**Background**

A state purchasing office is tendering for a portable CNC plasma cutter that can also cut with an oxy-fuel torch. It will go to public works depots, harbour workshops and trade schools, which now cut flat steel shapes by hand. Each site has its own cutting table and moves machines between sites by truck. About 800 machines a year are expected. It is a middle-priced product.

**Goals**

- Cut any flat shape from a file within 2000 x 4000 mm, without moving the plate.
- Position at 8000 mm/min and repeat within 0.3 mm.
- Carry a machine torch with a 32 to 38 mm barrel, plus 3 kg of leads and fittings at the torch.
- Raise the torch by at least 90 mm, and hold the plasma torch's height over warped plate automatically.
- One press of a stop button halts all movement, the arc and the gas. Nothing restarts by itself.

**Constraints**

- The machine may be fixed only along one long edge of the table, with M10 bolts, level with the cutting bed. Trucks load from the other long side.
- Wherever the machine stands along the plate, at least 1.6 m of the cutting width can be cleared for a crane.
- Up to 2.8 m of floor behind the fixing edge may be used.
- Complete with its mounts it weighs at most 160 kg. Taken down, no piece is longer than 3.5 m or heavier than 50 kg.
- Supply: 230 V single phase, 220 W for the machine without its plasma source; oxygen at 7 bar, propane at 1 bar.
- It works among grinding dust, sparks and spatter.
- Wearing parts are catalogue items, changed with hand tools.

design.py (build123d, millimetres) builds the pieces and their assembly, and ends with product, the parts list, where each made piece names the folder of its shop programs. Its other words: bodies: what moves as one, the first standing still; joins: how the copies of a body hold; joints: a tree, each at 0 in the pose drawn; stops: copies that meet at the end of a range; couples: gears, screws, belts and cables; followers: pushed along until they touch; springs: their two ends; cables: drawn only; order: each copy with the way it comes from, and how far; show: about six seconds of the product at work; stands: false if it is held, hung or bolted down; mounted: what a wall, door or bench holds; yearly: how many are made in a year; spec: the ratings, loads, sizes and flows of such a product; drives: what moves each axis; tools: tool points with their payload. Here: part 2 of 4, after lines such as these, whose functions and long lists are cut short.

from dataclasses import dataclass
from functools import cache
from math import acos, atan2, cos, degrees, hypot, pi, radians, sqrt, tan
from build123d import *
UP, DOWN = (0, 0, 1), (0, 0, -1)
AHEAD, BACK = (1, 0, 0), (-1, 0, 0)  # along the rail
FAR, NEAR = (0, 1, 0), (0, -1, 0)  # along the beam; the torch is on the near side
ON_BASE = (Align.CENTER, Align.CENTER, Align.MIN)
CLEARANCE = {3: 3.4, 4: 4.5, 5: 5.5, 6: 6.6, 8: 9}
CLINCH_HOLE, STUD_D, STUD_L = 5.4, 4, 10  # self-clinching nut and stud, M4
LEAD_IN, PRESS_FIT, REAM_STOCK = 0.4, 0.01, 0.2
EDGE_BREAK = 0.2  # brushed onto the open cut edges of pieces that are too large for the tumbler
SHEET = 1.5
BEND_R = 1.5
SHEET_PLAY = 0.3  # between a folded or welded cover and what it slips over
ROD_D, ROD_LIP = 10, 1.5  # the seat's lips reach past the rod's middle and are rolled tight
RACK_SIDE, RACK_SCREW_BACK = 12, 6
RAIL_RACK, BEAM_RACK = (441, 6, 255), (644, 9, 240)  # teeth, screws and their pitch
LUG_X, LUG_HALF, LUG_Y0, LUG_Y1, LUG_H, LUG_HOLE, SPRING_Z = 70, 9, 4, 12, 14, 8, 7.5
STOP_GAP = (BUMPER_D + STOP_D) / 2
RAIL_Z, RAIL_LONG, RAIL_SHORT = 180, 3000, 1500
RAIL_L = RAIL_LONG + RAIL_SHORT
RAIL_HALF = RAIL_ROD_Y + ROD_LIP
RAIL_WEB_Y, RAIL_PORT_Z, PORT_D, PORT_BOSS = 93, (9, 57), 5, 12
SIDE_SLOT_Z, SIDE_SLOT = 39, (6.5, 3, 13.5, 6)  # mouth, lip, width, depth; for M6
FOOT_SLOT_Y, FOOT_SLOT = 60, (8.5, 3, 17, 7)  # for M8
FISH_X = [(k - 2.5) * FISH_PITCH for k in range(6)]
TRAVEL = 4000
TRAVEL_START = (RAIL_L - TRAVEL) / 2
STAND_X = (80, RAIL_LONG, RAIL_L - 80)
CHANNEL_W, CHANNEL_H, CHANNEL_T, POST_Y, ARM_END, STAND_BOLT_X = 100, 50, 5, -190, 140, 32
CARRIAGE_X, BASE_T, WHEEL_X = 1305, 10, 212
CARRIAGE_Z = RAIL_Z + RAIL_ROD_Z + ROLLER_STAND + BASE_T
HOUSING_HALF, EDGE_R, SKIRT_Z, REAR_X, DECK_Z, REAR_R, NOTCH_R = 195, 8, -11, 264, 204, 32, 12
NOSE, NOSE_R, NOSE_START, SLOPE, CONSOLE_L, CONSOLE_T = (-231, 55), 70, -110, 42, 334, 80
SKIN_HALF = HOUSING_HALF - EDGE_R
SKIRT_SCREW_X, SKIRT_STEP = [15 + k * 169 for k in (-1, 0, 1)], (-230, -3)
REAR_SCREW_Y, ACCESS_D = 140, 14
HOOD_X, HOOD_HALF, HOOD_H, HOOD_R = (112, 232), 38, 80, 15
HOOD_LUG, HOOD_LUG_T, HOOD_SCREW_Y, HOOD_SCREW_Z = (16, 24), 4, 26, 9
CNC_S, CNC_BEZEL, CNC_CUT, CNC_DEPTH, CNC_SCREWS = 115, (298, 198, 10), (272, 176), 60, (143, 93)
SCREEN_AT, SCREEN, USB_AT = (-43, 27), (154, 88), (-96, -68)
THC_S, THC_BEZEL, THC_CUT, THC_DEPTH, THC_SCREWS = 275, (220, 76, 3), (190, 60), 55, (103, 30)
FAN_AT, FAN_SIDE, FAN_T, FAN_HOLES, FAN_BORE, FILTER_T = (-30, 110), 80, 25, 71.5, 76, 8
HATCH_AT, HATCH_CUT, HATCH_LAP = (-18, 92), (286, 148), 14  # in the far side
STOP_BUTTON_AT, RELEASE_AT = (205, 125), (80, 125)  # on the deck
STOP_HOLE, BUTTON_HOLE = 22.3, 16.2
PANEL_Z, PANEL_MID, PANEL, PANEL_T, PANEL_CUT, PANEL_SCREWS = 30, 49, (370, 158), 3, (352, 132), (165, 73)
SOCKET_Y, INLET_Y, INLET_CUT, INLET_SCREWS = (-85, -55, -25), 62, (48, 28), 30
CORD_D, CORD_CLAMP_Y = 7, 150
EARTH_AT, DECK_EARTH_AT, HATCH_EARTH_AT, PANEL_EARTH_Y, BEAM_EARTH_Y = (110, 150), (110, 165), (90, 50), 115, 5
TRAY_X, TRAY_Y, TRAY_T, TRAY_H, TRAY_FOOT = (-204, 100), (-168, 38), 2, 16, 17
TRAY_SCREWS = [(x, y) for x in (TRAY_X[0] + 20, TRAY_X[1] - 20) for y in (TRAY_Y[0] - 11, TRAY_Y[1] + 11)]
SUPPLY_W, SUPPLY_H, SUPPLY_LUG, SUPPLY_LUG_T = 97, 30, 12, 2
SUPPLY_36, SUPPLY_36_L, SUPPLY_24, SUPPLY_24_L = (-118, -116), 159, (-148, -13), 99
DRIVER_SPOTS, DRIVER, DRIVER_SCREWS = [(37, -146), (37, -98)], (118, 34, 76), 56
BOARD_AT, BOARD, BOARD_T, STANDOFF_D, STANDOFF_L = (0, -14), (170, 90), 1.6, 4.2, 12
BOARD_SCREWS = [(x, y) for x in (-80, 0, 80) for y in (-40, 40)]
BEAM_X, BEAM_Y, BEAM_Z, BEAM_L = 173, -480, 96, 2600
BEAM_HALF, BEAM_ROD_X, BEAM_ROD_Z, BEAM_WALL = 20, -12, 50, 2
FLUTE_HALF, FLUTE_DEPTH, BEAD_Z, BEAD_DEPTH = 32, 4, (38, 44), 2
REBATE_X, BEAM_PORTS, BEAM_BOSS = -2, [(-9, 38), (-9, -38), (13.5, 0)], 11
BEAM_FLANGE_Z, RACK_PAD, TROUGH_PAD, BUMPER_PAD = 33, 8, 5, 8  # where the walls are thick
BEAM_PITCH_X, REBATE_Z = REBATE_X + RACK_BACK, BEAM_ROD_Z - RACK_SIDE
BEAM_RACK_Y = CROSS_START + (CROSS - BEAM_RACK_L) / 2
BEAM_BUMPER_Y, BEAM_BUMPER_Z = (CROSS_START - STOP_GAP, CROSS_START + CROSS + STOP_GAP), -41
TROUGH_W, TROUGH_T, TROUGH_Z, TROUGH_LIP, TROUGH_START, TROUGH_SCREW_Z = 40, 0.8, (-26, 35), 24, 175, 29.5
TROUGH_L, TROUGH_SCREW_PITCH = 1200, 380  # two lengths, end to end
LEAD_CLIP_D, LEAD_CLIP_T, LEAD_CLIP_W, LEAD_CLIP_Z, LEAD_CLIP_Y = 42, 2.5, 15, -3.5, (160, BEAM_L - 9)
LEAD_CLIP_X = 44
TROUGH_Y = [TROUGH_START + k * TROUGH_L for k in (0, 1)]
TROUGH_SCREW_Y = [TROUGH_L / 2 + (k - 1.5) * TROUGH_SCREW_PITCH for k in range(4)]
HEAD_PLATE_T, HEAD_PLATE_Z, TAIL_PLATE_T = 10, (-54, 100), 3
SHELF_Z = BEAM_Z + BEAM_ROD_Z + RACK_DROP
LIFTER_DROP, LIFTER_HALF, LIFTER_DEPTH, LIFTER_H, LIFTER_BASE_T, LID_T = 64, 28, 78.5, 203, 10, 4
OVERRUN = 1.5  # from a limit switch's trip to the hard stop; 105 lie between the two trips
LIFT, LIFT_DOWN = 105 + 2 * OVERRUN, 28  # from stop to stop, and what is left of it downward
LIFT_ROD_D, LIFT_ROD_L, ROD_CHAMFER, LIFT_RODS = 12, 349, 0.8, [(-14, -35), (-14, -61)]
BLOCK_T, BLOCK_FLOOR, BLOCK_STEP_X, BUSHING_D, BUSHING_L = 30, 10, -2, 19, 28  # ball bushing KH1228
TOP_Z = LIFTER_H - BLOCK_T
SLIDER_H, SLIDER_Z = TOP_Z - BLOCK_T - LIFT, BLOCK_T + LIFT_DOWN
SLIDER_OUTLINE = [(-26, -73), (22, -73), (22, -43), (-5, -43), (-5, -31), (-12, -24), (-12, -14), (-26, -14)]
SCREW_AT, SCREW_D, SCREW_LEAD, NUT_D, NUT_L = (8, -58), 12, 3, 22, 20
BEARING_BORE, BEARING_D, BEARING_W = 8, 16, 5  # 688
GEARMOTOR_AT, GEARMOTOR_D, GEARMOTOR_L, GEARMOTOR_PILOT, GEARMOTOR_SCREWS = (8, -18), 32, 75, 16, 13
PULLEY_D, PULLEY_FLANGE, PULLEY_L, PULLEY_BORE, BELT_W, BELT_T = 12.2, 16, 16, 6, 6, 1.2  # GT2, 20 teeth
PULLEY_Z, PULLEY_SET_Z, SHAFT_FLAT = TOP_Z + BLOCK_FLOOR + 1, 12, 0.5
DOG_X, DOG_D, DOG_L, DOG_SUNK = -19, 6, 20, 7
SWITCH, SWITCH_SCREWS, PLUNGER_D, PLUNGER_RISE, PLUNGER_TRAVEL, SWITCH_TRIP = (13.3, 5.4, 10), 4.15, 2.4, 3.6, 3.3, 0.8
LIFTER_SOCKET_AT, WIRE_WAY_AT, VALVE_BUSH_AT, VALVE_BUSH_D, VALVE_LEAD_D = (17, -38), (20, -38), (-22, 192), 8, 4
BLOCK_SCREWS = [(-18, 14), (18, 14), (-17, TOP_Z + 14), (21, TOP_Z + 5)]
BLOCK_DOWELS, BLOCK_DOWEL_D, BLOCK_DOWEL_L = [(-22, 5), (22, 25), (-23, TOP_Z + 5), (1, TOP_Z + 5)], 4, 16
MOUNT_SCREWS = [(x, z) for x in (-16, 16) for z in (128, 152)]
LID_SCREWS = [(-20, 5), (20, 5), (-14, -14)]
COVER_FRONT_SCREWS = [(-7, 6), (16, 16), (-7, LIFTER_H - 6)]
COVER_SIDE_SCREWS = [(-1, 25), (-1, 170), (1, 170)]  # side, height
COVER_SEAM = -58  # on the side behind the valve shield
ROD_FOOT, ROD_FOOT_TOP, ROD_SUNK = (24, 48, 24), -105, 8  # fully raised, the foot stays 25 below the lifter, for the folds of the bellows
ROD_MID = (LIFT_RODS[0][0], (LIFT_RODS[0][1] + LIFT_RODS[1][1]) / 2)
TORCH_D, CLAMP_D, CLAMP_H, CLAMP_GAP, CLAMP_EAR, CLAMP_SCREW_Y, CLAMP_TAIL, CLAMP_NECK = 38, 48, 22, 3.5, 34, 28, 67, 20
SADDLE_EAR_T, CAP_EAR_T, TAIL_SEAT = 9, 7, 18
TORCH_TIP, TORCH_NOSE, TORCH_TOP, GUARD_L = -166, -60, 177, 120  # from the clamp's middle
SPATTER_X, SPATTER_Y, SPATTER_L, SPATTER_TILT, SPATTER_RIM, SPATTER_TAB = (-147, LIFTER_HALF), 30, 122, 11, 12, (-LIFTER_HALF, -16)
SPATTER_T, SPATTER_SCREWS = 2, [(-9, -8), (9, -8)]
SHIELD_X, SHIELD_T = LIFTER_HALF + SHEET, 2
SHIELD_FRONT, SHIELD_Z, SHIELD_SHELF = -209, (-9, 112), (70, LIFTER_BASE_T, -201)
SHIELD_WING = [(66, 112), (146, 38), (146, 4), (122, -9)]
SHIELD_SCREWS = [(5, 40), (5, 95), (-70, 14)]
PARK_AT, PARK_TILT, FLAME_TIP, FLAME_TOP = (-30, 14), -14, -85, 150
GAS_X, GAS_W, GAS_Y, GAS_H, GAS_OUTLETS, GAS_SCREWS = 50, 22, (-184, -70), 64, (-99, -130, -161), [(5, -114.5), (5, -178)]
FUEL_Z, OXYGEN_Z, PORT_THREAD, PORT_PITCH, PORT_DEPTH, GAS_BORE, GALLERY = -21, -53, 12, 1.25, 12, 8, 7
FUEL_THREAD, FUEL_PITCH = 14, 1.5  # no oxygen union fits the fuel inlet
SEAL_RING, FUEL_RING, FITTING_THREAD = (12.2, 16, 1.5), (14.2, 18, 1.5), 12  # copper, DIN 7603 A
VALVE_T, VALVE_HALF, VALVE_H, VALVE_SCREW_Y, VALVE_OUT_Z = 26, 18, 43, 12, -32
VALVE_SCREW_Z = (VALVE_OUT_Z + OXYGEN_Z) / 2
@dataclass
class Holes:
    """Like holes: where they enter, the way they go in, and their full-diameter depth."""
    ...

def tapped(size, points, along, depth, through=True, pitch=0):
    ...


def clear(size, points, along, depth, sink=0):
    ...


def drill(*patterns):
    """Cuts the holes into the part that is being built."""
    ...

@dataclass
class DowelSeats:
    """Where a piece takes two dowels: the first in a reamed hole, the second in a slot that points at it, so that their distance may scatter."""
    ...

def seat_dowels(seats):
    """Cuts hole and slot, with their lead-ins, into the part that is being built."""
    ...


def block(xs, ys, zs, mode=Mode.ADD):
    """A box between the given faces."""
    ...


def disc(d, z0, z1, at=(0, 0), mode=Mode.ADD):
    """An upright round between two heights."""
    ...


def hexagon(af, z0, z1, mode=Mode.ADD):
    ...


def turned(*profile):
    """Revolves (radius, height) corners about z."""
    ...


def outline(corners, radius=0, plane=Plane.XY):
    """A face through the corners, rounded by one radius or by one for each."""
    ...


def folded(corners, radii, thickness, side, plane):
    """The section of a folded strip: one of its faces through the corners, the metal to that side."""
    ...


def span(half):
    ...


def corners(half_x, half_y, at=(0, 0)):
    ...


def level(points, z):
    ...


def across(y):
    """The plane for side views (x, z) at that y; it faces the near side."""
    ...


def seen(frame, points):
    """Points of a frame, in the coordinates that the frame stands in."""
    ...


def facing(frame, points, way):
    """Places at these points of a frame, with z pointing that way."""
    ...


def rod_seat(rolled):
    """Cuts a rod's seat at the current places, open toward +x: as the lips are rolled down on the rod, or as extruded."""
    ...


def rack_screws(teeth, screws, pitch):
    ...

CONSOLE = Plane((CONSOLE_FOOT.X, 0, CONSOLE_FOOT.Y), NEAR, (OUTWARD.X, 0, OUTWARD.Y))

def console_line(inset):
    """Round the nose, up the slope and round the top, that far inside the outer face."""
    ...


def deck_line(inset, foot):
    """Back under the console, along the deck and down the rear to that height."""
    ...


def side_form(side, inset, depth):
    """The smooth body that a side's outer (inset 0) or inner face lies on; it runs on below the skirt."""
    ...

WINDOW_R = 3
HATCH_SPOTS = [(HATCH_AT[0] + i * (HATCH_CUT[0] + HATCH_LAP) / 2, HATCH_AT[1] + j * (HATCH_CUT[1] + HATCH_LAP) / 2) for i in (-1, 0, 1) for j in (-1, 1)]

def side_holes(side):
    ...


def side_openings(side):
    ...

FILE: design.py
def housing_side(side):
    """A shallow pressing whose rolled rim is butt welded to the skins and ground flush."""
    with BuildPart() as pan:
        add(side_form(side, 0, 2 * EDGE_R))
        add(side_form(side, SHEET, 2 * EDGE_R), mode=Mode.SUBTRACT)
        split(bisect_by=Plane((0, side * SKIN_HALF, 0), z_dir=(0, side, 0)))
        split(bisect_by=Plane.XY.offset(SKIRT_Z))
        block((NOSE[0] - NOSE_R, SKIRT_STEP[0]), span(HOUSING_HALF), (SKIRT_Z, SKIRT_STEP[1]), Mode.SUBTRACT)
        for opening in side_openings(side):
            extrude(outline(opening, WINDOW_R, across(side * HOUSING_HALF)), amount=2 * SHEET, both=True, mode=Mode.SUBTRACT)
            chamfer([edge for edge in pan.edges(Select.NEW) if edge.length > 2 * SHEET], EDGE_BREAK)
        chamfer([edge for edge in pan.faces().sort_by(Axis.Z)[0].edges() if edge.length > 2 * SHEET], EDGE_BREAK)
        drill(*side_holes(side))
    return pan.part


def make_near_side():
    return housing_side(-1)


def make_far_side():
    return housing_side(1)


def make_hatch():
    """Carries the fan, and opens the way to fuses, relay board, drivers and travel motor."""
    with BuildPart() as hatch:
        with BuildSketch(across(HOUSING_HALF + SHEET)):
            with Locations(HATCH_AT):
                RectangleRounded(*(size + 2 * HATCH_LAP for size in HATCH_CUT), 5)
            for spots, d in (([FAN_AT], FAN_BORE), (HATCH_SPOTS + corners(FAN_HOLES / 2, FAN_HOLES / 2, FAN_AT), CLEARANCE[4]), ([HATCH_EARTH_AT], STUD_D)):
                with Locations(*spots):
                    Circle(d / 2, mode=Mode.SUBTRACT)
        extrude(amount=SHEET)
    return hatch.part


def skin(outer, inner):
    with BuildSketch(across(0)) as section:
        with BuildLine():
            add([outer, inner])
            for end in (0, 1):
                Line(Wire(outer.edges()) @ end, Wire(inner.edges()) @ end)
        make_face()
    return section.sketch


CNC_SPOTS, THC_SPOTS = corners(*CNC_SCREWS, (0, CNC_S)), corners(*THC_SCREWS, (0, THC_S))


def make_console_skin():
    with BuildPart() as console:
        extrude(skin(console_line(0), console_line(SHEET)), amount=SKIN_HALF, both=True)
        with BuildSketch(CONSOLE):
            for s, cut in ((CNC_S, CNC_CUT), (THC_S, THC_CUT)):
                with Locations((0, s)):
                    RectangleRounded(*cut, 2)
            with Locations(*CNC_SPOTS, *THC_SPOTS):
                Circle(CLINCH_HOLE / 2)
        extrude(amount=-SHEET, mode=Mode.SUBTRACT)
    return console.part


REAR_WALL = Plane((REAR_X, 0, PANEL_Z), FAR, AHEAD)
PANEL_SPOTS = [(i * PANEL_SCREWS[0], PANEL_MID + j * PANEL_SCREWS[1]) for i in (-1, 0, 1) for j in (-1, 1)]
ACCESS_HOLE = Holes([(REAR_X, LUG_X, SHELF_Z + SPRING_Z)], BACK, ACCESS_D, 2 * SHEET)  # in line with the cross motor's spring


def deck_sheet():
    """As it leaves the rolls."""
    with BuildPart() as deck:
        extrude(skin(deck_line(0, SKIRT_Z), deck_line(SHEET, SKIRT_Z)), amount=SKIN_HALF, both=True)
        with BuildSketch(Plane.XY.offset(DECK_Z)):
            with Locations((sum(HOOD_X) / 2, 0)):
                RectangleRounded(HOOD_X[1] - HOOD_X[0] - 2 * (SHEET + SHEET_PLAY), 2 * (HOOD_HALF - SHEET), 2)
            for at, d in ((STOP_BUTTON_AT, STOP_HOLE), (RELEASE_AT, BUTTON_HOLE), (DECK_EARTH_AT, STUD_D)):
                with Locations(at):
                    Circle(d / 2)
        extrude(amount=-SHEET, mode=Mode.SUBTRACT)
        with BuildSketch(REAR_WALL):
            with Locations((0, PANEL_MID)):
                RectangleRounded(*PANEL_CUT, 3)
            with Locations(*PANEL_SPOTS):
                Circle(CLINCH_HOLE / 2)
            with Locations(*[(y, -BASE_T / 2 - PANEL_Z) for y in span(REAR_SCREW_Y)]):
                Circle((CLEARANCE[4] + 0.5) / 2)
        extrude(amount=-SHEET, mode=Mode.SUBTRACT)
    return deck.part


def make_deck_skin():
    with BuildPart() as deck:
        add(deck_sheet())
        drill(ACCESS_HOLE)
    return deck.part


def make_blanking_plug():
    """Its flange stands on z = 0; the barb on its thin skirt catches behind the sheet."""
    with BuildPart() as plug:
        r, catch = ACCESS_D / 2, -SHEET - 0.6
        turned((0, 0), (r - 1, 0), (r - 1, -6), (r - 0.4, -6), (r + 0.3, catch), (r - 0.05, catch), (r - 0.05, 0), (r + 1.5, 0), (r + 1.5, 1.5), (0, 1.5))
    return plug.part


def make_lead_bush():
    """Squeezes the valve's lead as it is pressed in; its flange stands on z = 0."""
    with BuildPart() as bush:
        r, bore = VALVE_BUSH_D / 2 + PRESS_FIT, VALVE_LEAD_D / 2
        turned((bore, -4), (r - 0.5, -4), (r, -3), (r, 0), (r + 1.5, 0), (r + 1.5, 1.5), (bore, 1.5))
    return bush.part


HOOD_OUTLINE = [(HOOD_X[0], 0), (HOOD_X[0], HOOD_H), (HOOD_X[1], HOOD_H), (HOOD_X[1], 0)]
HOOD_HOLES = [clear(4, [(x, y, HOOD_SCREW_Z)], inward, SHEET) for x, y, inward in zip(HOOD_X, span(HOOD_SCREW_Y), (AHEAD, BACK))]
HOOD_LUG_THREAD = tapped(4, [(0, HOOD_SCREW_Z, 0)], UP, HOOD_LUG_T)


def make_hood_band():
    """The hood covers the upright motor of the beam, and comes off to change it."""
    with BuildPart() as band:
        extrude(folded(HOOD_OUTLINE, HOOD_R, SHEET, Side.RIGHT, across(0)), amount=HOOD_HALF - SHEET, both=True)
        drill(*HOOD_HOLES)
    return band.part


def make_hood_lug():
    """Stands in the deck's opening, and is welded to it from below."""
    with BuildPart() as lug:
        with BuildSketch():
            with Locations((0, HOOD_SCREW_Z / 2)):
                RectangleRounded(*HOOD_LUG, 2)
        extrude(amount=HOOD_LUG_T)
        drill(HOOD_LUG_THREAD)
    return lug.part


def make_hood_cheek():
    with BuildPart() as cheek:
        with BuildSketch(across(0)) as face:
            Polygon(*reversed(HOOD_OUTLINE), align=None)
            fillet(face.vertices().group_by(Axis.Y)[-1], HOOD_R)
        extrude(amount=SHEET / 2, both=True)
    return cheek.part


INLET_THREADS = tapped(3, [(INLET_Y + x, 0, PANEL_T) for x in span(INLET_SCREWS)], DOWN, PANEL_T)
PANEL_STUD_HOLE = Holes([(y, 0, PANEL_T) for y in (PANEL_EARTH_Y, BEAM_EARTH_Y)], DOWN, STUD_D, PANEL_T)


def make_socket_panel():
    """The rear cover. With it off, a socket reaches straight in to the eccentrics of the beam's lower rollers."""
    with BuildPart() as panel:
        with BuildSketch():
            with Locations((0, PANEL_MID)):
                RectangleRounded(*PANEL, 4)
            with Locations(*[(y, 0) for y in SOCKET_Y]):
                Circle(8.1, mode=Mode.SUBTRACT)  # GX16
            with Locations((INLET_Y, 0)):
                RectangleRounded(*INLET_CUT, 2, mode=Mode.SUBTRACT)  # IEC 60320 C14 module
        extrude(amount=PANEL_T)
        drill(clear(4, level([*PANEL_SPOTS, (CORD_CLAMP_Y, 0)], 0), UP, PANEL_T), INLET_THREADS, PANEL_STUD_HOLE)
    return panel.part


# ================================================================ electrics
def supply_lugs(length):
    return [(SUPPLY_LUG / 2 - length / 2, 0), (length / 2 - SUPPLY_LUG / 2, SUPPLY_W / 2 - 1.5 * SUPPLY_LUG)]


SUPPLY_HOLES = Holes([(at[0] + x, at[1] + y, TRAY_H) for at, length in ((SUPPLY_36, SUPPLY_36_L), (SUPPLY_24, SUPPLY_24_L)) for x, y in supply_lugs(length)], DOWN, CLINCH_HOLE, TRAY_T)
BOARD_SPOTS = [(BOARD_AT[0] + x, BOARD_AT[1] + y) for x, y in BOARD_SCREWS]
DRIVER_HOLES = Holes([(x + dx, y, TRAY_H) for x, y in DRIVER_SPOTS for dx in span(DRIVER_SCREWS)], DOWN, CLINCH_HOLE, TRAY_T)


def make_tray():
    with BuildPart() as tray:
        (y0, y1), t = TRAY_Y, TRAY_T
        path = [(y0 - TRAY_FOOT, t), (y0, t), (y0, TRAY_H), (y1, TRAY_H), (y1, t), (y1 + TRAY_FOOT, t)]
        extrude(folded(path, [t, 2 * t, 2 * t, t], t, Side.RIGHT, Plane.YZ.offset(TRAY_X[0])), amount=TRAY_X[1] - TRAY_X[0], dir=AHEAD)
        drill(clear(4, level(TRAY_SCREWS, t), DOWN, t), SUPPLY_HOLES, Holes(level(BOARD_SPOTS, TRAY_H), DOWN, STANDOFF_D, t), DRIVER_HOLES)
    return tray.part


def make_relay_board():
    with BuildPart() as board:
        with BuildSketch():
            Rectangle(*BOARD)
            with Locations(*BOARD_SCREWS):
                Circle(1.6, mode=Mode.SUBTRACT)
        extrude(amount=BOARD_T)
    return board.part


def make_supply(length):
    """An enclosed supply with its covered terminals at +x. It is screwed down from above, and comes out through the hatch or the CNC unit's opening."""
    with BuildPart() as supply:
        block(span(length / 2), span(SUPPLY_W / 2), (0, SUPPLY_H))
        block((length / 2 - 14, length / 2), (-SUPPLY_W / 2 + 2, SUPPLY_W / 2 - 2), (SUPPLY_H - 8, SUPPLY_H), Mode.SUBTRACT)
        with Locations((-8, 0, SUPPLY_H)), GridLocations(9, 42, int(length / 12), 2):
            Box(4, 34, 2, mode=Mode.SUBTRACT)
        with Locations(*level(supply_lugs(length), SUPPLY_LUG_T)):
            Box(SUPPLY_LUG, SUPPLY_LUG, SUPPLY_H, align=ON_BASE, mode=Mode.SUBTRACT)
        drill(clear(4, level(supply_lugs(length), 0), UP, SUPPLY_LUG_T))
    return supply.part


def make_driver():
    with BuildPart() as driver:
        length, width, height = DRIVER
        block(span(length / 2), span(width / 2), (0, 3))
        block(span(length / 2 - 9), span(width / 2), (0, height - 10))
        for xs in ((-46, -14), (8, 46)):
            block(xs, span(6), (0, height))  # signal and power plugs
        with Locations((0, width / 2, 35)), GridLocations(8, 0, 11, 1):
            Box(5, 16, 62, mode=Mode.SUBTRACT)
        drill(clear(4, [(x, 0, 3) for x in span(DRIVER_SCREWS)], DOWN, 3))
    return driver.part


KEY_FIELDS = [((96, -4), (88, 162), (5, 9)), ((-17, -68), (114, 26), (6, 2)), ((-40, -42), (160, 20), (8, 1))]  # middle, size, keys


def make_cnc_unit():
    """The bezel stands on z = 0, with the case behind it."""
    with BuildPart() as unit:
        with BuildSketch():
            RectangleRounded(*CNC_BEZEL[:2], 4)
        extrude(amount=CNC_BEZEL[2])
        chamfer(unit.faces().sort_by(Axis.Z)[-1].edges(), 1)
        block(span(CNC_CUT[0] / 2 - 1), span(CNC_CUT[1] / 2 - 1), (-CNC_DEPTH, 0))
        top = CNC_BEZEL[2]
        with Locations((*SCREEN_AT, top)):
            Box(*SCREEN, 10, mode=Mode.SUBTRACT)
        for middle, size, _ in KEY_FIELDS:
            with Locations((*middle, top)):
                Box(*size, 4, mode=Mode.SUBTRACT)
        with Locations((*USB_AT, top)):
            Box(12, 4.5, 20, mode=Mode.SUBTRACT)  # USB A
        drill(clear(4, level(corners(*CNC_SCREWS), top), DOWN, top, 2.5))
    return unit.part


def make_glass(size):
    with BuildPart() as glass:
        Box(*size, 1, align=ON_BASE)
    return glass.part


def make_keypad(size, keys):
    with BuildPart() as pad:
        Box(*size, 1, align=ON_BASE)
        with BuildSketch(Plane.XY.offset(1)):
            with GridLocations(size[0] / keys[0], size[1] / keys[1], *keys):
                RectangleRounded(size[0] / keys[0] - 4, min(size[1] / keys[1] - 4, 13), 2)
        extrude(amount=0.8)
    return pad.part


def make_usb_stick():
    with BuildPart() as stick:
        with BuildSketch():
            RectangleRounded(19, 9, 3)
        extrude(amount=26)
        block(span(6), span(2.25 + PRESS_FIT), (-10, 0))
    return stick.part


THC_DISPLAY_AT, THC_DISPLAY = (-15, 0), (110, 38)


def make_height_controller():
    with BuildPart() as unit:
        with BuildSketch():
            RectangleRounded(*THC_BEZEL[:2], 3)
        extrude(amount=THC_BEZEL[2])
        block(span(THC_CUT[0] / 2 - 1), span(THC_CUT[1] / 2 - 1), (-THC_DEPTH, 0))
        with Locations((*THC_DISPLAY_AT, THC_BEZEL[2])):
            Box(*THC_DISPLAY, 3, mode=Mode.SUBTRACT)
        with BuildSketch(Plane.XY.offset(THC_BEZEL[2])):
            for x, columns in ((70, 3), (-86, 1)):
                with Locations((x, 0)), GridLocations(17, 18, columns, 3):
                    RectangleRounded(12, 12, 2)
        extrude(amount=0.8)
        drill(clear(4, level(corners(*THC_SCREWS), 0), UP, THC_BEZEL[2]))
    return unit.part


def make_fan():
    with BuildPart() as fan:
        with BuildSketch():
            RectangleRounded(FAN_SIDE, FAN_SIDE, 4)
            Circle(FAN_BORE / 2, mode=Mode.SUBTRACT)
            with Locations(*corners(FAN_HOLES / 2, FAN_HOLES / 2)):
                Circle(2, mode=Mode.SUBTRACT)
        extrude(amount=FAN_T)
        disc(32, 3, FAN_T)
        with Locations((0, 0, FAN_T - 1)):
            Box(FAN_BORE + 2, 4, 2)
        with PolarLocations(25, 7), Locations(Location((0, 0, 12), (40, 0, 0))):
            Box(22, 20, 1)
    return fan.part


def make_fan_filter():
    with BuildPart() as guard:
        with BuildSketch():
            RectangleRounded(FAN_SIDE + 6, FAN_SIDE + 6, 5)
            with GridLocations(0, 8, 1, 8):
                SlotOverall(62, 5, mode=Mode.SUBTRACT)
        extrude(amount=FILTER_T)
        drill(clear(4, level(corners(FAN_HOLES / 2, FAN_HOLES / 2), 0), UP, FILTER_T))
    return guard.part


def make_stop_button():
    with BuildPart() as button:
        turned((0, -38), (11, -38), (11, 0), (15, 0), (15, 10), (9, 10), (9, 17), (20, 17), (20, 24), (14, 29), (0, 30))
    return button.part


def make_push_button():
    with BuildPart() as button:
        turned((0, -30), (8, -30), (8, 0), (9.5, 0), (9.5, 3), (6.5, 3), (6.5, 5), (0, 5))
    return button.part


def make_socket(d):
    """A keyed round socket; its flange lies on z = 0."""
    with BuildPart() as socket:
        turned((0, -9), (d / 2, -9), (d / 2, 0), (d / 2 + 1.5, 0), (d / 2 + 1.5, 2), (d / 2, 2), (d / 2, 7), (d / 2 - 2, 7), (d / 2 - 2, 2), (0, 2))
        block(span(0.7), (d / 2 - 3, d / 2 - 1), (2, 7))
    return socket.part


PLUG_L = 32


def make_plug(d):
    with BuildPart() as plug:
        turned((0, 2), (d / 2 - 2, 2), (d / 2 - 2, 7), (d / 2, 7), (d / 2, 3), (d / 2 + 1.2, 3), (d / 2 + 1.2, 12), (d / 2 - 0.5, 12), (d / 2 - 0.5, PLUG_L - 7), (d / 2 - 2, PLUG_L), (0, PLUG_L))
        block(span(0.8), (d / 2 - 3.1, d / 2 - 1), (2, 7), Mode.SUBTRACT)
    return plug.part


INLET_DEPTH, MAINS_PLUG_X, MAINS_PLUG_L = 40, -9, 42


def make_inlet():
    with BuildPart() as inlet:
        with BuildSketch():
            RectangleRounded(2 * INLET_SCREWS + 10, INLET_CUT[1] + 4, 5)
        extrude(amount=3)
        block(span(INLET_CUT[0] / 2 - 0.8), span(INLET_CUT[1] / 2 - 0.8), (-INLET_DEPTH, 0))
        block((10, 20), span(8), (3, 6))  # rocker
        block((MAINS_PLUG_X - 11.5, MAINS_PLUG_X + 11.5), span(8), (-14, 3), Mode.SUBTRACT)
        drill(clear(3, [(x, 0, 0) for x in span(INLET_SCREWS)], UP, 3))
    return inlet.part


def make_mains_plug():
    with BuildPart() as plug:
        block(span(11.5), span(8), (-14, 3))
        with BuildSketch(Plane.XY.offset(3)):
            RectangleRounded(27, 20, 4)
        extrude(amount=24)
        disc(12, 27, MAINS_PLUG_L)
    return plug.part


CLIP_EYE = (0, 10, 7)


def make_cable_clip(eye):
    """Its eye runs along x."""
    with BuildPart() as clip:
        block(span(5), (-5, 17), (0, 13))
        drill(Holes([(-5, *CLIP_EYE[1:])], AHEAD, eye, 10))
        disc(4, 0, 9, mode=Mode.SUBTRACT)
    return clip.part


# ================================================================ beam
@cache
def beam_section(rolled=True):
    """Rod seats above and below, a crowned flute between two beads in front, a rebate for the rack behind. Thin walls, thick only at the rods and under screws."""
    h, top, w = BEAM_HALF, BEAM_ROD_Z + ROD_LIP, BEAM_WALL
    flute, floor, roof, ledge = -h + FLUTE_DEPTH, -top + 3, REBATE_Z - 2, BEAM_PITCH_X - 2
    pad = TROUGH_SCREW_Z - 4
    with BuildSketch(across(0)) as section:
        add(outline([(-h, -top), (REBATE_X, -top), (REBATE_X, floor), (h, floor), (h, roof), (ledge, roof), (ledge, REBATE_Z), (REBATE_X, REBATE_Z), (REBATE_X, top), (-h, top)], 0.5))
        with BuildLine():
            Polyline((flute, -FLUTE_HALF), (-h, -FLUTE_HALF), (-h, FLUTE_HALF), (flute, FLUTE_HALF))
            ThreePointArc((flute, FLUTE_HALF), (-h + 1, 0), (flute, -FLUTE_HALF))
        make_face(mode=Mode.SUBTRACT)
        with Locations(*[(-h, z) for z in span(sum(BEAD_Z) / 2)]):
            Rectangle(2 * BEAD_DEPTH, BEAD_Z[1] - BEAD_Z[0], mode=Mode.SUBTRACT)
        room = [(flute + w, -BEAM_FLANGE_Z), (REBATE_X - w, -BEAM_FLANGE_Z), (REBATE_X - w, floor + w), (h - BUMPER_PAD, floor + w), (h - BUMPER_PAD, BEAM_BUMPER_Z + 5.5), (h - w, BEAM_BUMPER_Z + 5.5),
                (h - w, pad), (h - TROUGH_PAD, pad), (h - TROUGH_PAD, roof - w), (ledge, roof - w), (ledge, REBATE_Z - RACK_PAD),
                (REBATE_X, REBATE_Z - RACK_PAD), (REBATE_X, BEAM_FLANGE_Z), (flute + w, BEAM_FLANGE_Z), (flute, 16), (flute - 0.8, 0), (flute, -16)]
        add(outline(room, 1), mode=Mode.SUBTRACT)
        with Locations(BEAM_PORTS[2]):
            Circle(BEAM_BOSS / 2)
        with Locations(*BEAM_PORTS):
            Circle(PORT_D / 2, mode=Mode.SUBTRACT)
        with Locations(*[Location((BEAM_ROD_X, side * BEAM_ROD_Z), side * 90) for side in (-1, 1)]):
            rod_seat(rolled)
    return section.sketch


BEAM_HOLES = [tapped(4, [(BEAM_PITCH_X - RACK_SCREW_BACK, BEAM_RACK_Y + s, REBATE_Z) for s in rack_screws(*BEAM_RACK)], DOWN, RACK_PAD),
              tapped(4, [(BEAM_HALF, start + y, TROUGH_SCREW_Z) for start in TROUGH_Y for y in TROUGH_SCREW_Y], BACK, TROUGH_PAD),
              *[tapped(6, [(BEAM_HALF, y, BEAM_BUMPER_Z) for y in ys], BACK, BUMPER_PAD) for ys in (BEAM_BUMPER_Y, LEAD_CLIP_Y)],
              *[tapped(6, [(x, y, z) for x, z in BEAM_PORTS], way, 20, through=False) for y, way in ((0, FAR), (BEAM_L, NEAR))]]


def make_beam(rolled=True):
    with BuildPart() as beam:
        extrude(beam_section(rolled), amount=BEAM_L, dir=FAR)
        drill(*BEAM_HOLES)
    return beam.part


TROUGH_HOLES = clear(4, [(BEAM_HALF + TROUGH_T, y, TROUGH_SCREW_Z) for y in TROUGH_SCREW_Y], BACK, TROUGH_T)


def trough_sheet():
    """As it leaves the brake."""
    with BuildPart() as trough:
        path = [(BEAM_HALF, TROUGH_Z[1]), (BEAM_HALF, TROUGH_Z[0]), (BEAM_HALF + TROUGH_W, TROUGH_Z[0]), (BEAM_HALF + TROUGH_W, TROUGH_LIP)]
        extrude(folded(path, BEND_R + TROUGH_T, TROUGH_T, Side.LEFT, across(0)), amount=TROUGH_L, dir=FAR)
        drill(TROUGH_HOLES)
    return trough.part


def make_trough():
    """Carries torch lead, hoses and lifter lead through the carriage; its lip stands 8 above them."""
    with BuildPart() as trough:
        add(trough_sheet())
        ends = [edge for end in trough.faces().filter_by(Plane.XZ) for edge in end.edges() if edge.length > TROUGH_T + 0.01]
        rims = [edge for edge in trough.edges().filter_by(Axis.Y) if edge.center().Z > 0]
        chamfer(ends + rims, EDGE_BREAK)
    return trough.part


def make_lead_clip():
    """One at each end of the trough grips all the leads, takes their pull and keeps them off the sheet's edge; it opens to change one."""
    with BuildPart() as clip:
        with BuildSketch(across(0)):
            with Locations((LEAD_CLIP_X, LEAD_CLIP_Z)):
                Circle(LEAD_CLIP_D / 2 + LEAD_CLIP_T)
                Circle(LEAD_CLIP_D / 2, mode=Mode.SUBTRACT)
            with Locations((BEAM_HALF, LEAD_CLIP_Z)):
                Rectangle(LEAD_CLIP_T, LEAD_CLIP_Z - BEAM_BUMPER_Z + 7, align=(Align.MIN, Align.MAX))
        extrude(amount=LEAD_CLIP_W / 2, both=True)
        drill(clear(6, [(BEAM_HALF, 0, BEAM_BUMPER_Z)], AHEAD, LEAD_CLIP_T))
    return clip.part


HEAD_PLATE_HOLES = [clear(6, [(x, -HEAD_PLATE_T, z) for x, z in BEAM_PORTS], FAR, HEAD_PLATE_T, 6.5),
                    clear(6, [(x, -HEAD_PLATE_T, z - LIFTER_DROP) for x, z in MOUNT_SCREWS], FAR, HEAD_PLATE_T)]


def make_head_plate():
    with BuildPart() as plate:
        with BuildSketch(across(0)):
            with Locations((0, sum(HEAD_PLATE_Z) / 2)):
                RectangleRounded(2 * LIFTER_HALF, HEAD_PLATE_Z[1] - HEAD_PLATE_Z[0], 3)
        extrude(amount=HEAD_PLATE_T)
        drill(*HEAD_PLATE_HOLES)
    return plate.part


TAIL_PLATE_HOLES = clear(6, [(x, TAIL_PLATE_T, z) for x, z in BEAM_PORTS], NEAR, TAIL_PLATE_T)


def make_tail_plate():
    """Closes the beam, and keeps the rods from creeping out."""
    with BuildPart() as plate:
        with BuildSketch(across(0)):
            RectangleRounded(2 * BEAM_HALF, 2 * (BEAM_ROD_Z + ROD_LIP), 4)
        extrude(amount=-TAIL_PLATE_T)
        drill(TAIL_PLATE_HOLES)
    return plate.part


# ================================================================ lifter
DOG_Z = SLIDER_H / 2
SWITCH_REACH = SWITCH[2] / 2 + PLUNGER_RISE + DOG_D / 2 - SWITCH_TRIP - OVERRUN  # from a switch's middle to the dog's, at the end of the stroke

SWITCH_SPOTS = [Pos(DOG_X, 0, BLOCK_T + DOG_Z - SWITCH_REACH), Pos(DOG_X, 0, BLOCK_T + DOG_Z + LIFT + SWITCH_REACH) * Rot(0, 180, 0)]
SWITCH_HOLES = Holes([(x, -SWITCH[1], 0) for x in span(SWITCH_SCREWS)], FAR, 3.2, SWITCH[1])
BASE_BLOCK_HOLES = clear(5, [(x, LIFTER_BASE_T, z) for x, z in BLOCK_SCREWS], NEAR, LIFTER_BASE_T, 5.5)
LIFTER_BASE_HOLES = [BASE_BLOCK_HOLES, tapped(6, [(x, LIFTER_BASE_T, z) for x, z in MOUNT_SCREWS], NEAR, LIFTER_BASE_T),
                     Holes([(x, LIFTER_BASE_T, z) for x, z in BLOCK_DOWELS], NEAR, BLOCK_DOWEL_D - 2 * PRESS_FIT, LIFTER_BASE_T, reamed=True)]
LIFTER_BASE_JIG = [tapped(3, [(x, 0, z) for at in SWITCH_SPOTS for x, _, z in seen(at, SWITCH_HOLES.points)], FAR, 6, through=False),
                   *[tapped(3, [(side * LIFTER_HALF, LIFTER_BASE_T / 2, z)], (-side, 0, 0), 6, through=False) for side, z in COVER_SIDE_SCREWS],
                   tapped(4, [(LIFTER_HALF, y, z) for y, z in SHIELD_SCREWS[:2]], BACK, 9, through=False),
                   tapped(3, level(LID_SCREWS[:2], LIFTER_H), DOWN, 6, through=False)]


def make_lifter_base():
    with BuildPart() as base:
        block(span(LIFTER_HALF), (0, LIFTER_BASE_T), (0, LIFTER_H))
        drill(*LIFTER_BASE_HOLES, *LIFTER_BASE_JIG)
    return base.part


def block_plan(z):
    return outline([(-LIFTER_HALF, 0), (-LIFTER_HALF, -LIFTER_DEPTH), (LIFTER_HALF, -LIFTER_DEPTH), (LIFTER_HALF, 0)], 2, Plane.XY.offset(z))


BOTTOM_DOWEL_SEATS, TOP_DOWEL_SEATS = (DowelSeats([(x, 0, z) for x, z in spots], NEAR, BLOCK_DOWEL_D, BLOCK_DOWEL_L - LIFTER_BASE_T + 1) for spots in (BLOCK_DOWELS[:2], BLOCK_DOWELS[2:]))


def block_holes(z0, z1):
    """The threads that tie an end block to the lifter's base and cover."""
    return [tapped(5, [(x, 0, z) for x, z in BLOCK_SCREWS if z0 < z < z1], NEAR, 13, through=False),
            tapped(3, [(x, -LIFTER_DEPTH, z) for x, z in COVER_FRONT_SCREWS if z0 < z < z1], FAR, 6, through=False)]


def bushing_seats(z, along):
    """Each ends at a shoulder, through which only the rod passes."""
    return [Holes(level(LIFT_RODS, z), along, BUSHING_D - PRESS_FIT, BUSHING_L, reamed=True), Holes(level(LIFT_RODS, z), along, LIFT_ROD_D + 2, BLOCK_T)]


BEARING_RELIEF = 13.5
BOTTOM_JIG = [*block_holes(0, BLOCK_T), tapped(6, [(LIFTER_HALF, *PARK_AT)], BACK, 14, through=False),
              tapped(4, [(LIFTER_HALF, *SHIELD_SCREWS[2])], BACK, 8, through=False), tapped(4, level(SPATTER_SCREWS, 0), UP, 10, through=False)]


def bearing_seat(z, along, wall):
    """Steps down to a relief, so that the shoulder meets the outer ring alone. The relief runs through the wall, and lets a press tool reach the inner ring."""
    mouth = [(*SCREW_AT, z)]
    return [Holes(mouth, along, BEARING_D - PRESS_FIT, BEARING_W, reamed=True), Holes(mouth, along, BEARING_RELIEF, wall)]


def make_bottom_block():
    """From below, an anvil backs the inner ring and then the screw's end, so that no press force goes through the balls"""
    with BuildPart() as end:
        extrude(block_plan(0), amount=BLOCK_T, dir=UP)
        drill(*bushing_seats(BLOCK_T, DOWN), *bearing_seat(BLOCK_T, DOWN, BLOCK_T), *BOTTOM_JIG)
        seat_dowels(BOTTOM_DOWEL_SEATS)
    return end.part


GEARMOTOR_SPOTS = [(GEARMOTOR_AT[0], GEARMOTOR_AT[1] + y) for y in span(GEARMOTOR_SCREWS)]
TOP_HOLES = [clear(3, level(GEARMOTOR_SPOTS, TOP_Z), UP, BLOCK_FLOOR), Holes([(*WIRE_WAY_AT, TOP_Z)], UP, 9, BLOCK_FLOOR)]
TOP_PILOT = Holes([(*GEARMOTOR_AT, TOP_Z)], UP, GEARMOTOR_PILOT, BLOCK_FLOOR, reamed=True)
TOP_JIG = [*block_holes(TOP_Z, LIFTER_H), tapped(3, level(LID_SCREWS[2:], LIFTER_H), DOWN, 6, through=False)]


def make_top_block():
    """Motor pilot and screw bearing are bored from one side; the step above them holds the belt."""
    with BuildPart() as end:
        extrude(block_plan(TOP_Z), amount=BLOCK_T, dir=UP)
        block((BLOCK_STEP_X, LIFTER_HALF), (-LIFTER_DEPTH, 0), (TOP_Z + BLOCK_FLOOR, LIFTER_H), Mode.SUBTRACT)
        drill(*bushing_seats(TOP_Z, UP), *bearing_seat(TOP_Z, UP, BLOCK_FLOOR), TOP_PILOT, *TOP_HOLES, *TOP_JIG)
        seat_dowels(TOP_DOWEL_SEATS)
    return end.part


SLIDER_REAR, SLIDER_FRONT, SLIDER_SIDE = SLIDER_OUTLINE[-1][1], SLIDER_OUTLINE[0][1], SLIDER_OUTLINE[0][0]
SLIDER_RODS = Holes(level(LIFT_RODS, 0), UP, LIFT_ROD_D, SLIDER_H, reamed=True)
SLIDER_NUT = [Holes([(*SCREW_AT, 0)], UP, NUT_D, NUT_L, reamed=True), Holes([(*SCREW_AT, 0)], UP, SCREW_D + 2, SLIDER_H)]
SLIDER_JIG = [tapped(5, [(SLIDER_SIDE, y, DOG_Z) for _, y in LIFT_RODS], AHEAD, 9), tapped(4, [(SCREW_AT[0], SLIDER_FRONT, NUT_L / 2)], FAR, 8),
              Holes([(DOG_X, SLIDER_REAR, DOG_Z)], NEAR, DOG_D - 2 * PRESS_FIT, DOG_SUNK, through=False, reamed=True)]


def make_slider():
    with BuildPart() as slider:
        extrude(outline(SLIDER_OUTLINE, [3, 3, 3, 7, 3, 7, 2, 2]), amount=SLIDER_H, dir=UP)
        drill(SLIDER_RODS, *SLIDER_NUT, *SLIDER_JIG)
    return slider.part


LIFT_ROD_THREAD = tapped(5, [(0, 0, 0)], UP, 12, through=False)


def make_lift_rod():
    with BuildPart() as rod:
        disc(LIFT_ROD_D - 0.01, 0, LIFT_ROD_L)
        chamfer(rod.edges().filter_by(GeomType.CIRCLE), ROD_CHAMFER)
        drill(LIFT_ROD_THREAD)
    return rod.part


LID_HOLES = [clear(3, level(LID_SCREWS, LID_T), DOWN, LID_T), tapped(16, [(*LIFTER_SOCKET_AT, LID_T)], DOWN, LID_T, pitch=1)]


def make_lifter_lid():
    with BuildPart() as lid:
        with BuildSketch():
            with Locations((0, LIFTER_BASE_T)):
                RectangleRounded(2 * SHIELD_X, LIFTER_BASE_T + LIFTER_DEPTH + SHEET, 3, align=(Align.CENTER, Align.MAX))
            with Locations(*LIFT_RODS):
                Circle(LIFT_ROD_D / 2 + 1, mode=Mode.SUBTRACT)
        extrude(amount=LID_T)
        drill(*LID_HOLES)
    return lid.part


COVER_HOLES = [clear(3, [(x, -LIFTER_DEPTH - SHEET, z) for x, z in COVER_FRONT_SCREWS], FAR, SHEET),
               *[clear(3, [(side * (SHIELD_X + SHEET_PLAY * (side < 0)), LIFTER_BASE_T / 2, z)], (-side, 0, 0), SHEET) for side, z in COVER_SIDE_SCREWS]]


def shield_holes(x, thickness=SHEET):
    return [clear(4, [(x, y, z) for y, z in SHIELD_SCREWS], BACK, thickness), clear(6, [(x, *PARK_AT)], BACK, thickness)]


def make_lifter_cover():
    with BuildPart() as cover:
        path = [(-LIFTER_HALF - SHEET_PLAY, LIFTER_BASE_T), (-LIFTER_HALF - SHEET_PLAY, -LIFTER_DEPTH), (LIFTER_HALF, -LIFTER_DEPTH), (LIFTER_HALF, COVER_SEAM)]
        extrude(folded(path, BEND_R, SHEET, Side.RIGHT, Plane.XY), amount=LIFTER_H, dir=UP)
        drill(*COVER_HOLES, *shield_holes(SHIELD_X))
    return cover.part


def make_lifter_side():
    with BuildPart() as side:
        block((LIFTER_HALF, SHIELD_X), (COVER_SEAM + 0.5, LIFTER_BASE_T), (0, LIFTER_H))
        drill(COVER_HOLES[-1], *shield_holes(SHIELD_X), Holes([(SHIELD_X, *VALVE_BUSH_AT)], BACK, VALVE_BUSH_D, SHEET))
    return side.part


SHAFT_END = PULLEY_Z + PULLEY_L - 1


def flatted_end(z0):
    """The shaft end that a pulley sits on."""
    disc(PULLEY_BORE - 0.01, z0, SHAFT_END)
    block((PULLEY_BORE / 2 - SHAFT_FLAT, PULLEY_BORE), span(PULLEY_BORE), (PULLEY_Z + 4, SHAFT_END), Mode.SUBTRACT)


def make_lead_screw():
    with BuildPart() as screw:
        disc(SCREW_D - 0.1, BLOCK_T, TOP_Z)
        chamfer(screw.edges().filter_by(GeomType.CIRCLE), 0.8)
        disc(BEARING_BORE, BLOCK_T - BEARING_W, TOP_Z + BEARING_W)
        flatted_end(TOP_Z)
    return screw.part


def make_gearmotor():
    with BuildPart() as motor:
        disc(GEARMOTOR_D, TOP_Z - 28, TOP_Z)
        disc(GEARMOTOR_D - 1, TOP_Z - GEARMOTOR_L, TOP_Z - 28)
        disc(GEARMOTOR_PILOT - 0.03, TOP_Z, TOP_Z + 3)
        disc(PULLEY_BORE + 0.06, TOP_Z - 20, TOP_Z + 3, mode=Mode.SUBTRACT)
        for y in span(GEARMOTOR_SCREWS):
            disc(3, TOP_Z - 7, TOP_Z, (0, y), Mode.SUBTRACT)
    return motor.part


def make_gearmotor_shaft():
    with BuildPart() as shaft:
        flatted_end(TOP_Z - 19.9)
    return shaft.part


def make_pulley():
    with BuildPart() as pulley:
        bore, rim, flange = PULLEY_BORE / 2, PULLEY_D / 2, PULLEY_FLANGE / 2
        turned((bore, 0), (flange, 0), (flange, 1), (rim, 1), (rim, BELT_W + 2), (flange, BELT_W + 2), (flange, PULLEY_L), (bore, PULLEY_L))
        drill(tapped(3, [(flange, 0, PULLEY_SET_Z)], BACK, flange - 1))
    return pulley.part


def make_belt():
    with BuildPart() as belt:
        with BuildSketch():
            SlotCenterToCenter(GEARMOTOR_AT[1] - SCREW_AT[1], PULLEY_D + 2 * BELT_T, rotation=90)
            SlotCenterToCenter(GEARMOTOR_AT[1] - SCREW_AT[1], PULLEY_D, rotation=90, mode=Mode.SUBTRACT)
        extrude(amount=BELT_W)
    return belt.part


PLUNGER_AT = (0, -SWITCH[1] / 2)


def make_limit_switch():
    with BuildPart() as switch:
        block(span(SWITCH[0] / 2), (-SWITCH[1], 0), span(SWITCH[2] / 2))
        disc(PLUNGER_D + 0.1, 0, SWITCH[2] / 2, PLUNGER_AT, Mode.SUBTRACT)
        disc(PLUNGER_D + 1.1, -PLUNGER_TRAVEL, 1, PLUNGER_AT, Mode.SUBTRACT)
        drill(SWITCH_HOLES)
    return switch.part


def make_switch_plunger():
    with BuildPart() as plunger:
        disc(PLUNGER_D, 0, SWITCH[2] / 2 + PLUNGER_RISE, PLUNGER_AT)
        disc(PLUNGER_D + 1, 0, 1, PLUNGER_AT)
    return plunger.part


# ================================================================ torches and their clamps
FOOT_RODS = [(0, y - ROD_MID[1]) for _, y in LIFT_RODS]
ROD_FOOT_HOLES = Holes(level(FOOT_RODS, 0), DOWN, CLEARANCE[5], ROD_FOOT[2])
ROD_FOOT_SEATS = Holes(level(FOOT_RODS, 0), DOWN, LIFT_ROD_D + 0.05, ROD_SUNK, reamed=True)
SWIVEL_HOLE = clear(8, [(ROD_FOOT[0] / 2, 0, -ROD_FOOT[2] / 2)], BACK, ROD_FOOT[0])


def make_rod_foot():
    with BuildPart() as foot:
        with BuildSketch():
            RectangleRounded(*ROD_FOOT[:2], 3)
        extrude(amount=-ROD_FOOT[2])
        drill(ROD_FOOT_HOLES, ROD_FOOT_SEATS, SWIVEL_HOLE)
    return foot.part


def clamp_half(ear_t, tail):
    """Half a ring toward +x, with two ears, and a tail if it is the saddle."""
    with BuildSketch(Plane.XY.offset(-CLAMP_H / 2)) as half:
        Circle(CLAMP_D / 2)
        with Locations((CLAMP_GAP, 0)):
            Rectangle(ear_t, 2 * CLAMP_EAR, align=(Align.MIN, Align.CENTER))
        if tail:
            Rectangle(tail, CLAMP_NECK, align=(Align.MIN, Align.CENTER))
        Circle(TORCH_D / 2, mode=Mode.SUBTRACT)
        split(bisect_by=Plane.YZ.offset(CLAMP_GAP))
        fillet([v for v in half.vertices() if abs(hypot(v.X, v.Y) - CLAMP_D / 2) < 0.01], 3.2)
    return half.sketch


SADDLE_HOLES = [tapped(5, [(CLAMP_GAP, y, 0) for y in span(CLAMP_SCREW_Y + 1)], AHEAD, SADDLE_EAR_T),
                clear(6, [(TORCH_D / 2 - 1, 0, 0)], AHEAD, CLAMP_TAIL - TORCH_D / 2 + 1, CLAMP_TAIL - TAIL_SEAT - TORCH_D / 2 + 1)]
TAIL_THREAD = tapped(8, [(CLAMP_TAIL, 0, 0)], BACK, TAIL_SEAT)
CAP_HOLES = clear(5, [(CLAMP_GAP + CAP_EAR_T, y, 0) for y in span(CLAMP_SCREW_Y + 1)], BACK, CAP_EAR_T)


def make_clamp_saddle():
    """With its cap it closes on machine torches of 32 to 38. At work it swivels on an M8 screw in its tail, to set the torch square or leaning; parked, an M6 passes through from the seat."""
    with BuildPart() as saddle:
        extrude(clamp_half(SADDLE_EAR_T, CLAMP_TAIL), amount=CLAMP_H, dir=UP)
        drill(*SADDLE_HOLES, TAIL_THREAD)
    return saddle.part


def make_clamp_cap():
    with BuildPart() as cap:
        extrude(clamp_half(CAP_EAR_T, 0), amount=CLAMP_H, dir=UP)
        drill(CAP_HOLES)
    return cap.part


def make_torch_barrel():
    with BuildPart() as barrel:
        r = TORCH_D / 2
        turned((0, TORCH_NOSE), (r, TORCH_NOSE), (r, TORCH_TOP - 1), (r - 1, TORCH_TOP), (0, TORCH_TOP))
    return barrel.part


def make_torch_nose():
    with BuildPart() as nose:
        r, end = TORCH_D / 2 - 0.5, TORCH_TIP + 13
        turned((0, end), (r - 4, end), (r + 0.5, end + 4), (r + 0.5, end + 24), (r - 1, end + 24), (r - 1, end + 27), (r, end + 27), (r, TORCH_NOSE), (0, TORCH_NOSE))
    return nose.part


def make_torch_nozzle():
    with BuildPart() as nozzle:
        turned((0.8, TORCH_TIP + 3), (2.5, TORCH_TIP + 3), (7, TORCH_TIP + 9), (7, TORCH_TIP + 13), (0.8, TORCH_TIP + 13))
    return nozzle.part


SENSE_TURN, SENSE_R = 42, TORCH_D / 2 + 2  # the sense wire's tab, on the torch's far side


def make_shield_cap():
    """Stands clear of the live nozzle. When it touches the plate, the wire on its tab tells the height controller."""
    with BuildPart() as cap:
        top = TORCH_TIP + 13
        turned((2, TORCH_TIP), (4, TORCH_TIP), (11, TORCH_TIP + 8), (11, top), (9.5, top), (9.5, TORCH_TIP + 8.5), (3.5, TORCH_TIP + 1.5), (2, TORCH_TIP + 1.5))
        with Locations(Rot(0, 0, SENSE_TURN)):
            block((10, SENSE_R + 2), span(2.4), (top - 0.8, top))
    return cap.part


def make_torch_guard():
    """The wire coil that keeps the lead from kinking."""
    with BuildPart() as guard:
        with BuildLine() as path:
            Helix(GUARD_L / 12, GUARD_L, TORCH_D / 2 - 1.5, (0, 0, TORCH_TOP + 1.49))
        with BuildSketch(Plane(path.line @ 0, z_dir=path.line % 0)):
            Circle(1.5)
        sweep(is_frenet=True)
    return guard.part


FLAME_TAILS = [(0, -10), (9, 5), (-9, 5)]


def make_flame_torch():
    """Three needle valves set its flame and jet. For work, its slit sleeve is slid up the barrel to 24 below them."""
    with BuildPart() as torch:
        r, tip = TORCH_D / 2, FLAME_TIP
        turned((0, tip), (11, tip), (13.5, tip + 4), (13.5, -30), (16, -27), (16, -18), (r, -16), (r, 16), (16, 18), (16, FLAME_TOP - 20), (0, FLAME_TOP - 20))
        for at in FLAME_TAILS:
            disc(10, FLAME_TOP - 20, FLAME_TOP, at)
        with Locations(*[Plane((0, 0, FLAME_TOP - 28), z_dir=out) for out in (NEAR, BACK, FAR)]):
            disc(7, 0, 22)
            disc(13, 20, 28)
    return torch.part


SPATTER_HOLES = clear(4, level(SPATTER_SCREWS, -SPATTER_T), UP, SPATTER_T)


def make_spatter_shield():
    """Hangs between torch and rail, leaning away from the sparks."""
    with BuildPart() as shield:
        foot = Vector(SPATTER_Y, 0) + Vector(0, -SPATTER_L).rotate(Axis.Z, SPATTER_TILT)
        section = folded([(SPATTER_TAB[1], 0), (SPATTER_Y, 0), foot], 2 * SPATTER_T, SPATTER_T, Side.RIGHT, Plane.YZ.offset(SPATTER_X[0]))
        extrude(section, amount=SPATTER_X[1] - SPATTER_X[0], dir=AHEAD)
        block((SPATTER_X[0], SPATTER_TAB[0]), (SPATTER_TAB[1], SPATTER_Y - SPATTER_RIM), (-SPATTER_T, 0), Mode.SUBTRACT)
        fillet(shield.edges().filter_by(Axis.Z).sort_by_distance((SPATTER_TAB[0], SPATTER_Y - SPATTER_RIM, 0))[0], 4)
        drill(SPATTER_HOLES)
    return shield.part


# ================================================================ gas
SHELF_GAS_HOLES = clear(4, [(GAS_X + x, y, SHIELD_Z[1]) for x, y in GAS_SCREWS], DOWN, SHIELD_T)
SHIELD_HOLES = shield_holes(SHIELD_X + SHIELD_T, SHIELD_T)


def make_valve_shield():
    """A wall on the lifter's side, a wing in front of the valve, and a shelf that stiffens the wall and from which the gas block hangs."""
    low, high = SHIELD_Z
    reach, rear, front = SHIELD_SHELF
    outer, tip = 2 * SHIELD_T, SHIELD_WING[1][0]
    with BuildPart() as shield:
        extrude(folded([(SHIELD_X, LIFTER_BASE_T), (SHIELD_X, SHIELD_FRONT), (tip, SHIELD_FRONT)], outer, SHIELD_T, Side.LEFT, Plane.XY.offset(low)), amount=high - low - outer, dir=UP)
        extrude(outline([(SHIELD_X - 1, high), *SHIELD_WING, (SHIELD_X - 1, low)], 0, across(SHIELD_FRONT)), amount=LIFTER_BASE_T - SHIELD_FRONT, dir=FAR, mode=Mode.INTERSECT)
        extrude(folded([(SHIELD_X, high - 2 * outer), (SHIELD_X, high), (reach, high)], outer, SHIELD_T, Side.RIGHT, across(front)), amount=rear - front, dir=FAR)
        drill(*SHIELD_HOLES, SHELF_GAS_HOLES, Holes([(GAS_X, y, high) for y in GAS_OUTLETS], DOWN, 21, SHIELD_T))
    return shield.part


FUEL_Y, HEAT_Y, CUT_Y = GAS_OUTLETS
GAS_TOP_HOLES = [*[Holes([(0, y, 0)], DOWN, GAS_BORE, 3 - z, through=False) for y, z in zip(GAS_OUTLETS, (FUEL_Z, OXYGEN_Z, VALVE_OUT_Z))],
                 tapped(PORT_THREAD, [(0, y, 0) for y in GAS_OUTLETS], DOWN, PORT_DEPTH, False, PORT_PITCH), tapped(4, level(GAS_SCREWS, 0), DOWN, 8, through=False)]
GAS_INLETS = [tapped(size, [(0, GAS_Y[1], z)], NEAR, PORT_DEPTH, False, pitch) for z, size, pitch in ((FUEL_Z, FUEL_THREAD, FUEL_PITCH), (OXYGEN_Z, PORT_THREAD, PORT_PITCH))]
VALVE_THREADS = tapped(4, [(GAS_W / 2, CUT_Y + y, VALVE_SCREW_Z) for y in span(VALVE_SCREW_Y)], BACK, 11, through=False)
GAS_JIG = [Holes([(0, GAS_Y[1], FUEL_Z)], NEAR, GALLERY, GAS_Y[1] - FUEL_Y, through=False), Holes([(0, GAS_Y[1], OXYGEN_Z)], NEAR, GALLERY, GAS_Y[1] - CUT_Y + 3, through=False),
           Holes([(GAS_W / 2, CUT_Y, z) for z in (VALVE_OUT_Z, OXYGEN_Z)], BACK, 5, GAS_W / 2, through=False), VALVE_THREADS]


def make_gas_block():
    """Fuel goes straight to its outlet; oxygen to the heating outlet and, through the solenoid valve, to the cutting outlet.
    The inlets seal on a milled face, a spanner's head apart. It is degreased for oxygen and leak tested."""
    with BuildPart() as gas:
        with BuildSketch():
            with Locations((0, sum(GAS_Y) / 2)):
                Rectangle(GAS_W, GAS_Y[1] - GAS_Y[0])
        extrude(amount=-GAS_H)
        drill(*GAS_TOP_HOLES, *GAS_INLETS, *GAS_JIG)
    return gas.part


NIPPLE_L, ARRESTOR_L = 46, 108


def make_hose_nipple():
    """An oxygen union to EN 560, G1/4 right-hand, with a crimped tail for hose of 8 bore."""
    with BuildPart() as nipple:
        disc(PORT_THREAD, -FITTING_THREAD, 30)
        hexagon(17, 0, 7)
        hexagon(17, 11, 27)
        disc(15, 29, NIPPLE_L)
        disc(6, -FITTING_THREAD, NIPPLE_L, mode=Mode.SUBTRACT)
    return nipple.part


def make_fuel_union():
    """A fuel gas union to EN 560, G3/8 left-hand, which the notch round its nut tells; no oxygen hose goes on it."""
    with BuildPart() as union:
        disc(FUEL_THREAD, -FITTING_THREAD, 30)
        hexagon(19, 0, 7)
        hexagon(19, 11, 18)
        disc(18, 18, 20)
        hexagon(19, 20, 27)
        disc(15, 29, NIPPLE_L)
        disc(6, -FITTING_THREAD, NIPPLE_L, mode=Mode.SUBTRACT)
    return union.part


def make_fuel_valve():
    """A needle valve with its knob toward -x, under a flashback arrestor."""
    with BuildPart() as valve:
        turned((0, -FITTING_THREAD), (6, -FITTING_THREAD), (6, 0), (8, 0), (8, 30), (11, 32), (11, 60), (8, 62), (8, 86), (6, 86), (6, 90), (7.5, 90), (7.5, ARRESTOR_L), (0, ARRESTOR_L))
        hexagon(17, 0, 22)
        with Locations(Plane((0, 0, 14), z_dir=BACK)):
            disc(7, 0, 30)
            disc(14, 28, 38)
        disc(6, -FITTING_THREAD, ARRESTOR_L, mode=Mode.SUBTRACT)
    return valve.part


VALVE_HOLES = clear(4, [(VALVE_T, y, VALVE_SCREW_Z) for y in span(VALVE_SCREW_Y)], BACK, VALVE_T)
COIL_X, COIL_Z = (10, 60), (3, 42)


def make_solenoid_valve():
    """A sub-base valve; its two ports seal on the gas block with their own O-rings."""
    with BuildPart() as valve:
        block((0, VALVE_T), span(VALVE_HALF), (VALVE_SCREW_Z - VALVE_H / 2, VALVE_SCREW_Z + VALVE_H / 2))
        disc(14, VALVE_SCREW_Z, COIL_Z[0], (VALVE_T - 8, 0))
        drill(VALVE_HOLES, Holes([(0, 0, z) for z in (VALVE_OUT_Z, OXYGEN_Z)], AHEAD, 5, VALVE_T / 2), Holes([(VALVE_T / 2, 0, VALVE_OUT_Z + 2.5)], DOWN, 5, VALVE_OUT_Z - OXYGEN_Z + 5))
    return valve.part


def make_valve_coil():
    with BuildPart() as coil:
        block(COIL_X, span(15), COIL_Z)
        fillet(coil.edges().filter_by(Axis.Z), 3)
    return coil.part


# ================================================================ places
RAIL = Pos(0, 0, RAIL_Z)
CARRIAGE = Pos(CARRIAGE_X, 0, CARRIAGE_Z)
BEAM = CARRIAGE * Pos(BEAM_X, BEAM_Y, BEAM_Z)
LIFTER = BEAM * Pos(0, -HEAD_PLATE_T - LIFTER_BASE_T, -LIFTER_DROP)
STANDS = [Pos(x, 0, 0) for x in STAND_X]
STAND_BOLTS = [(x + dx, y, 0) for x in STAND_X for dx, y in corners(STAND_BOLT_X, FOOT_SLOT_Y)]
RAIL_SIDES = [RAIL * Plane((0, side * RAIL_HALF, SIDE_SLOT_Z), AHEAD, (0, side, 0)).location for side in (-1, 1)]
FISH_SCREWS = [side * Pos(RAIL_LONG + x, 0, 0) for side in RAIL_SIDES for x in FISH_X]
RAIL_BUMPERS = [RAIL_SIDES[1] * Pos(x, 0, 0) for x in (TRAVEL_START - STOP_GAP, TRAVEL_START + TRAVEL + STOP_GAP)]
BEAM_BUMPERS = facing(BEAM, BEAM_HOLES[2].points, AHEAD)
CAPS = [RAIL, RAIL * Pos(RAIL_L, 0, 0) * Rot(0, 0, 180)]
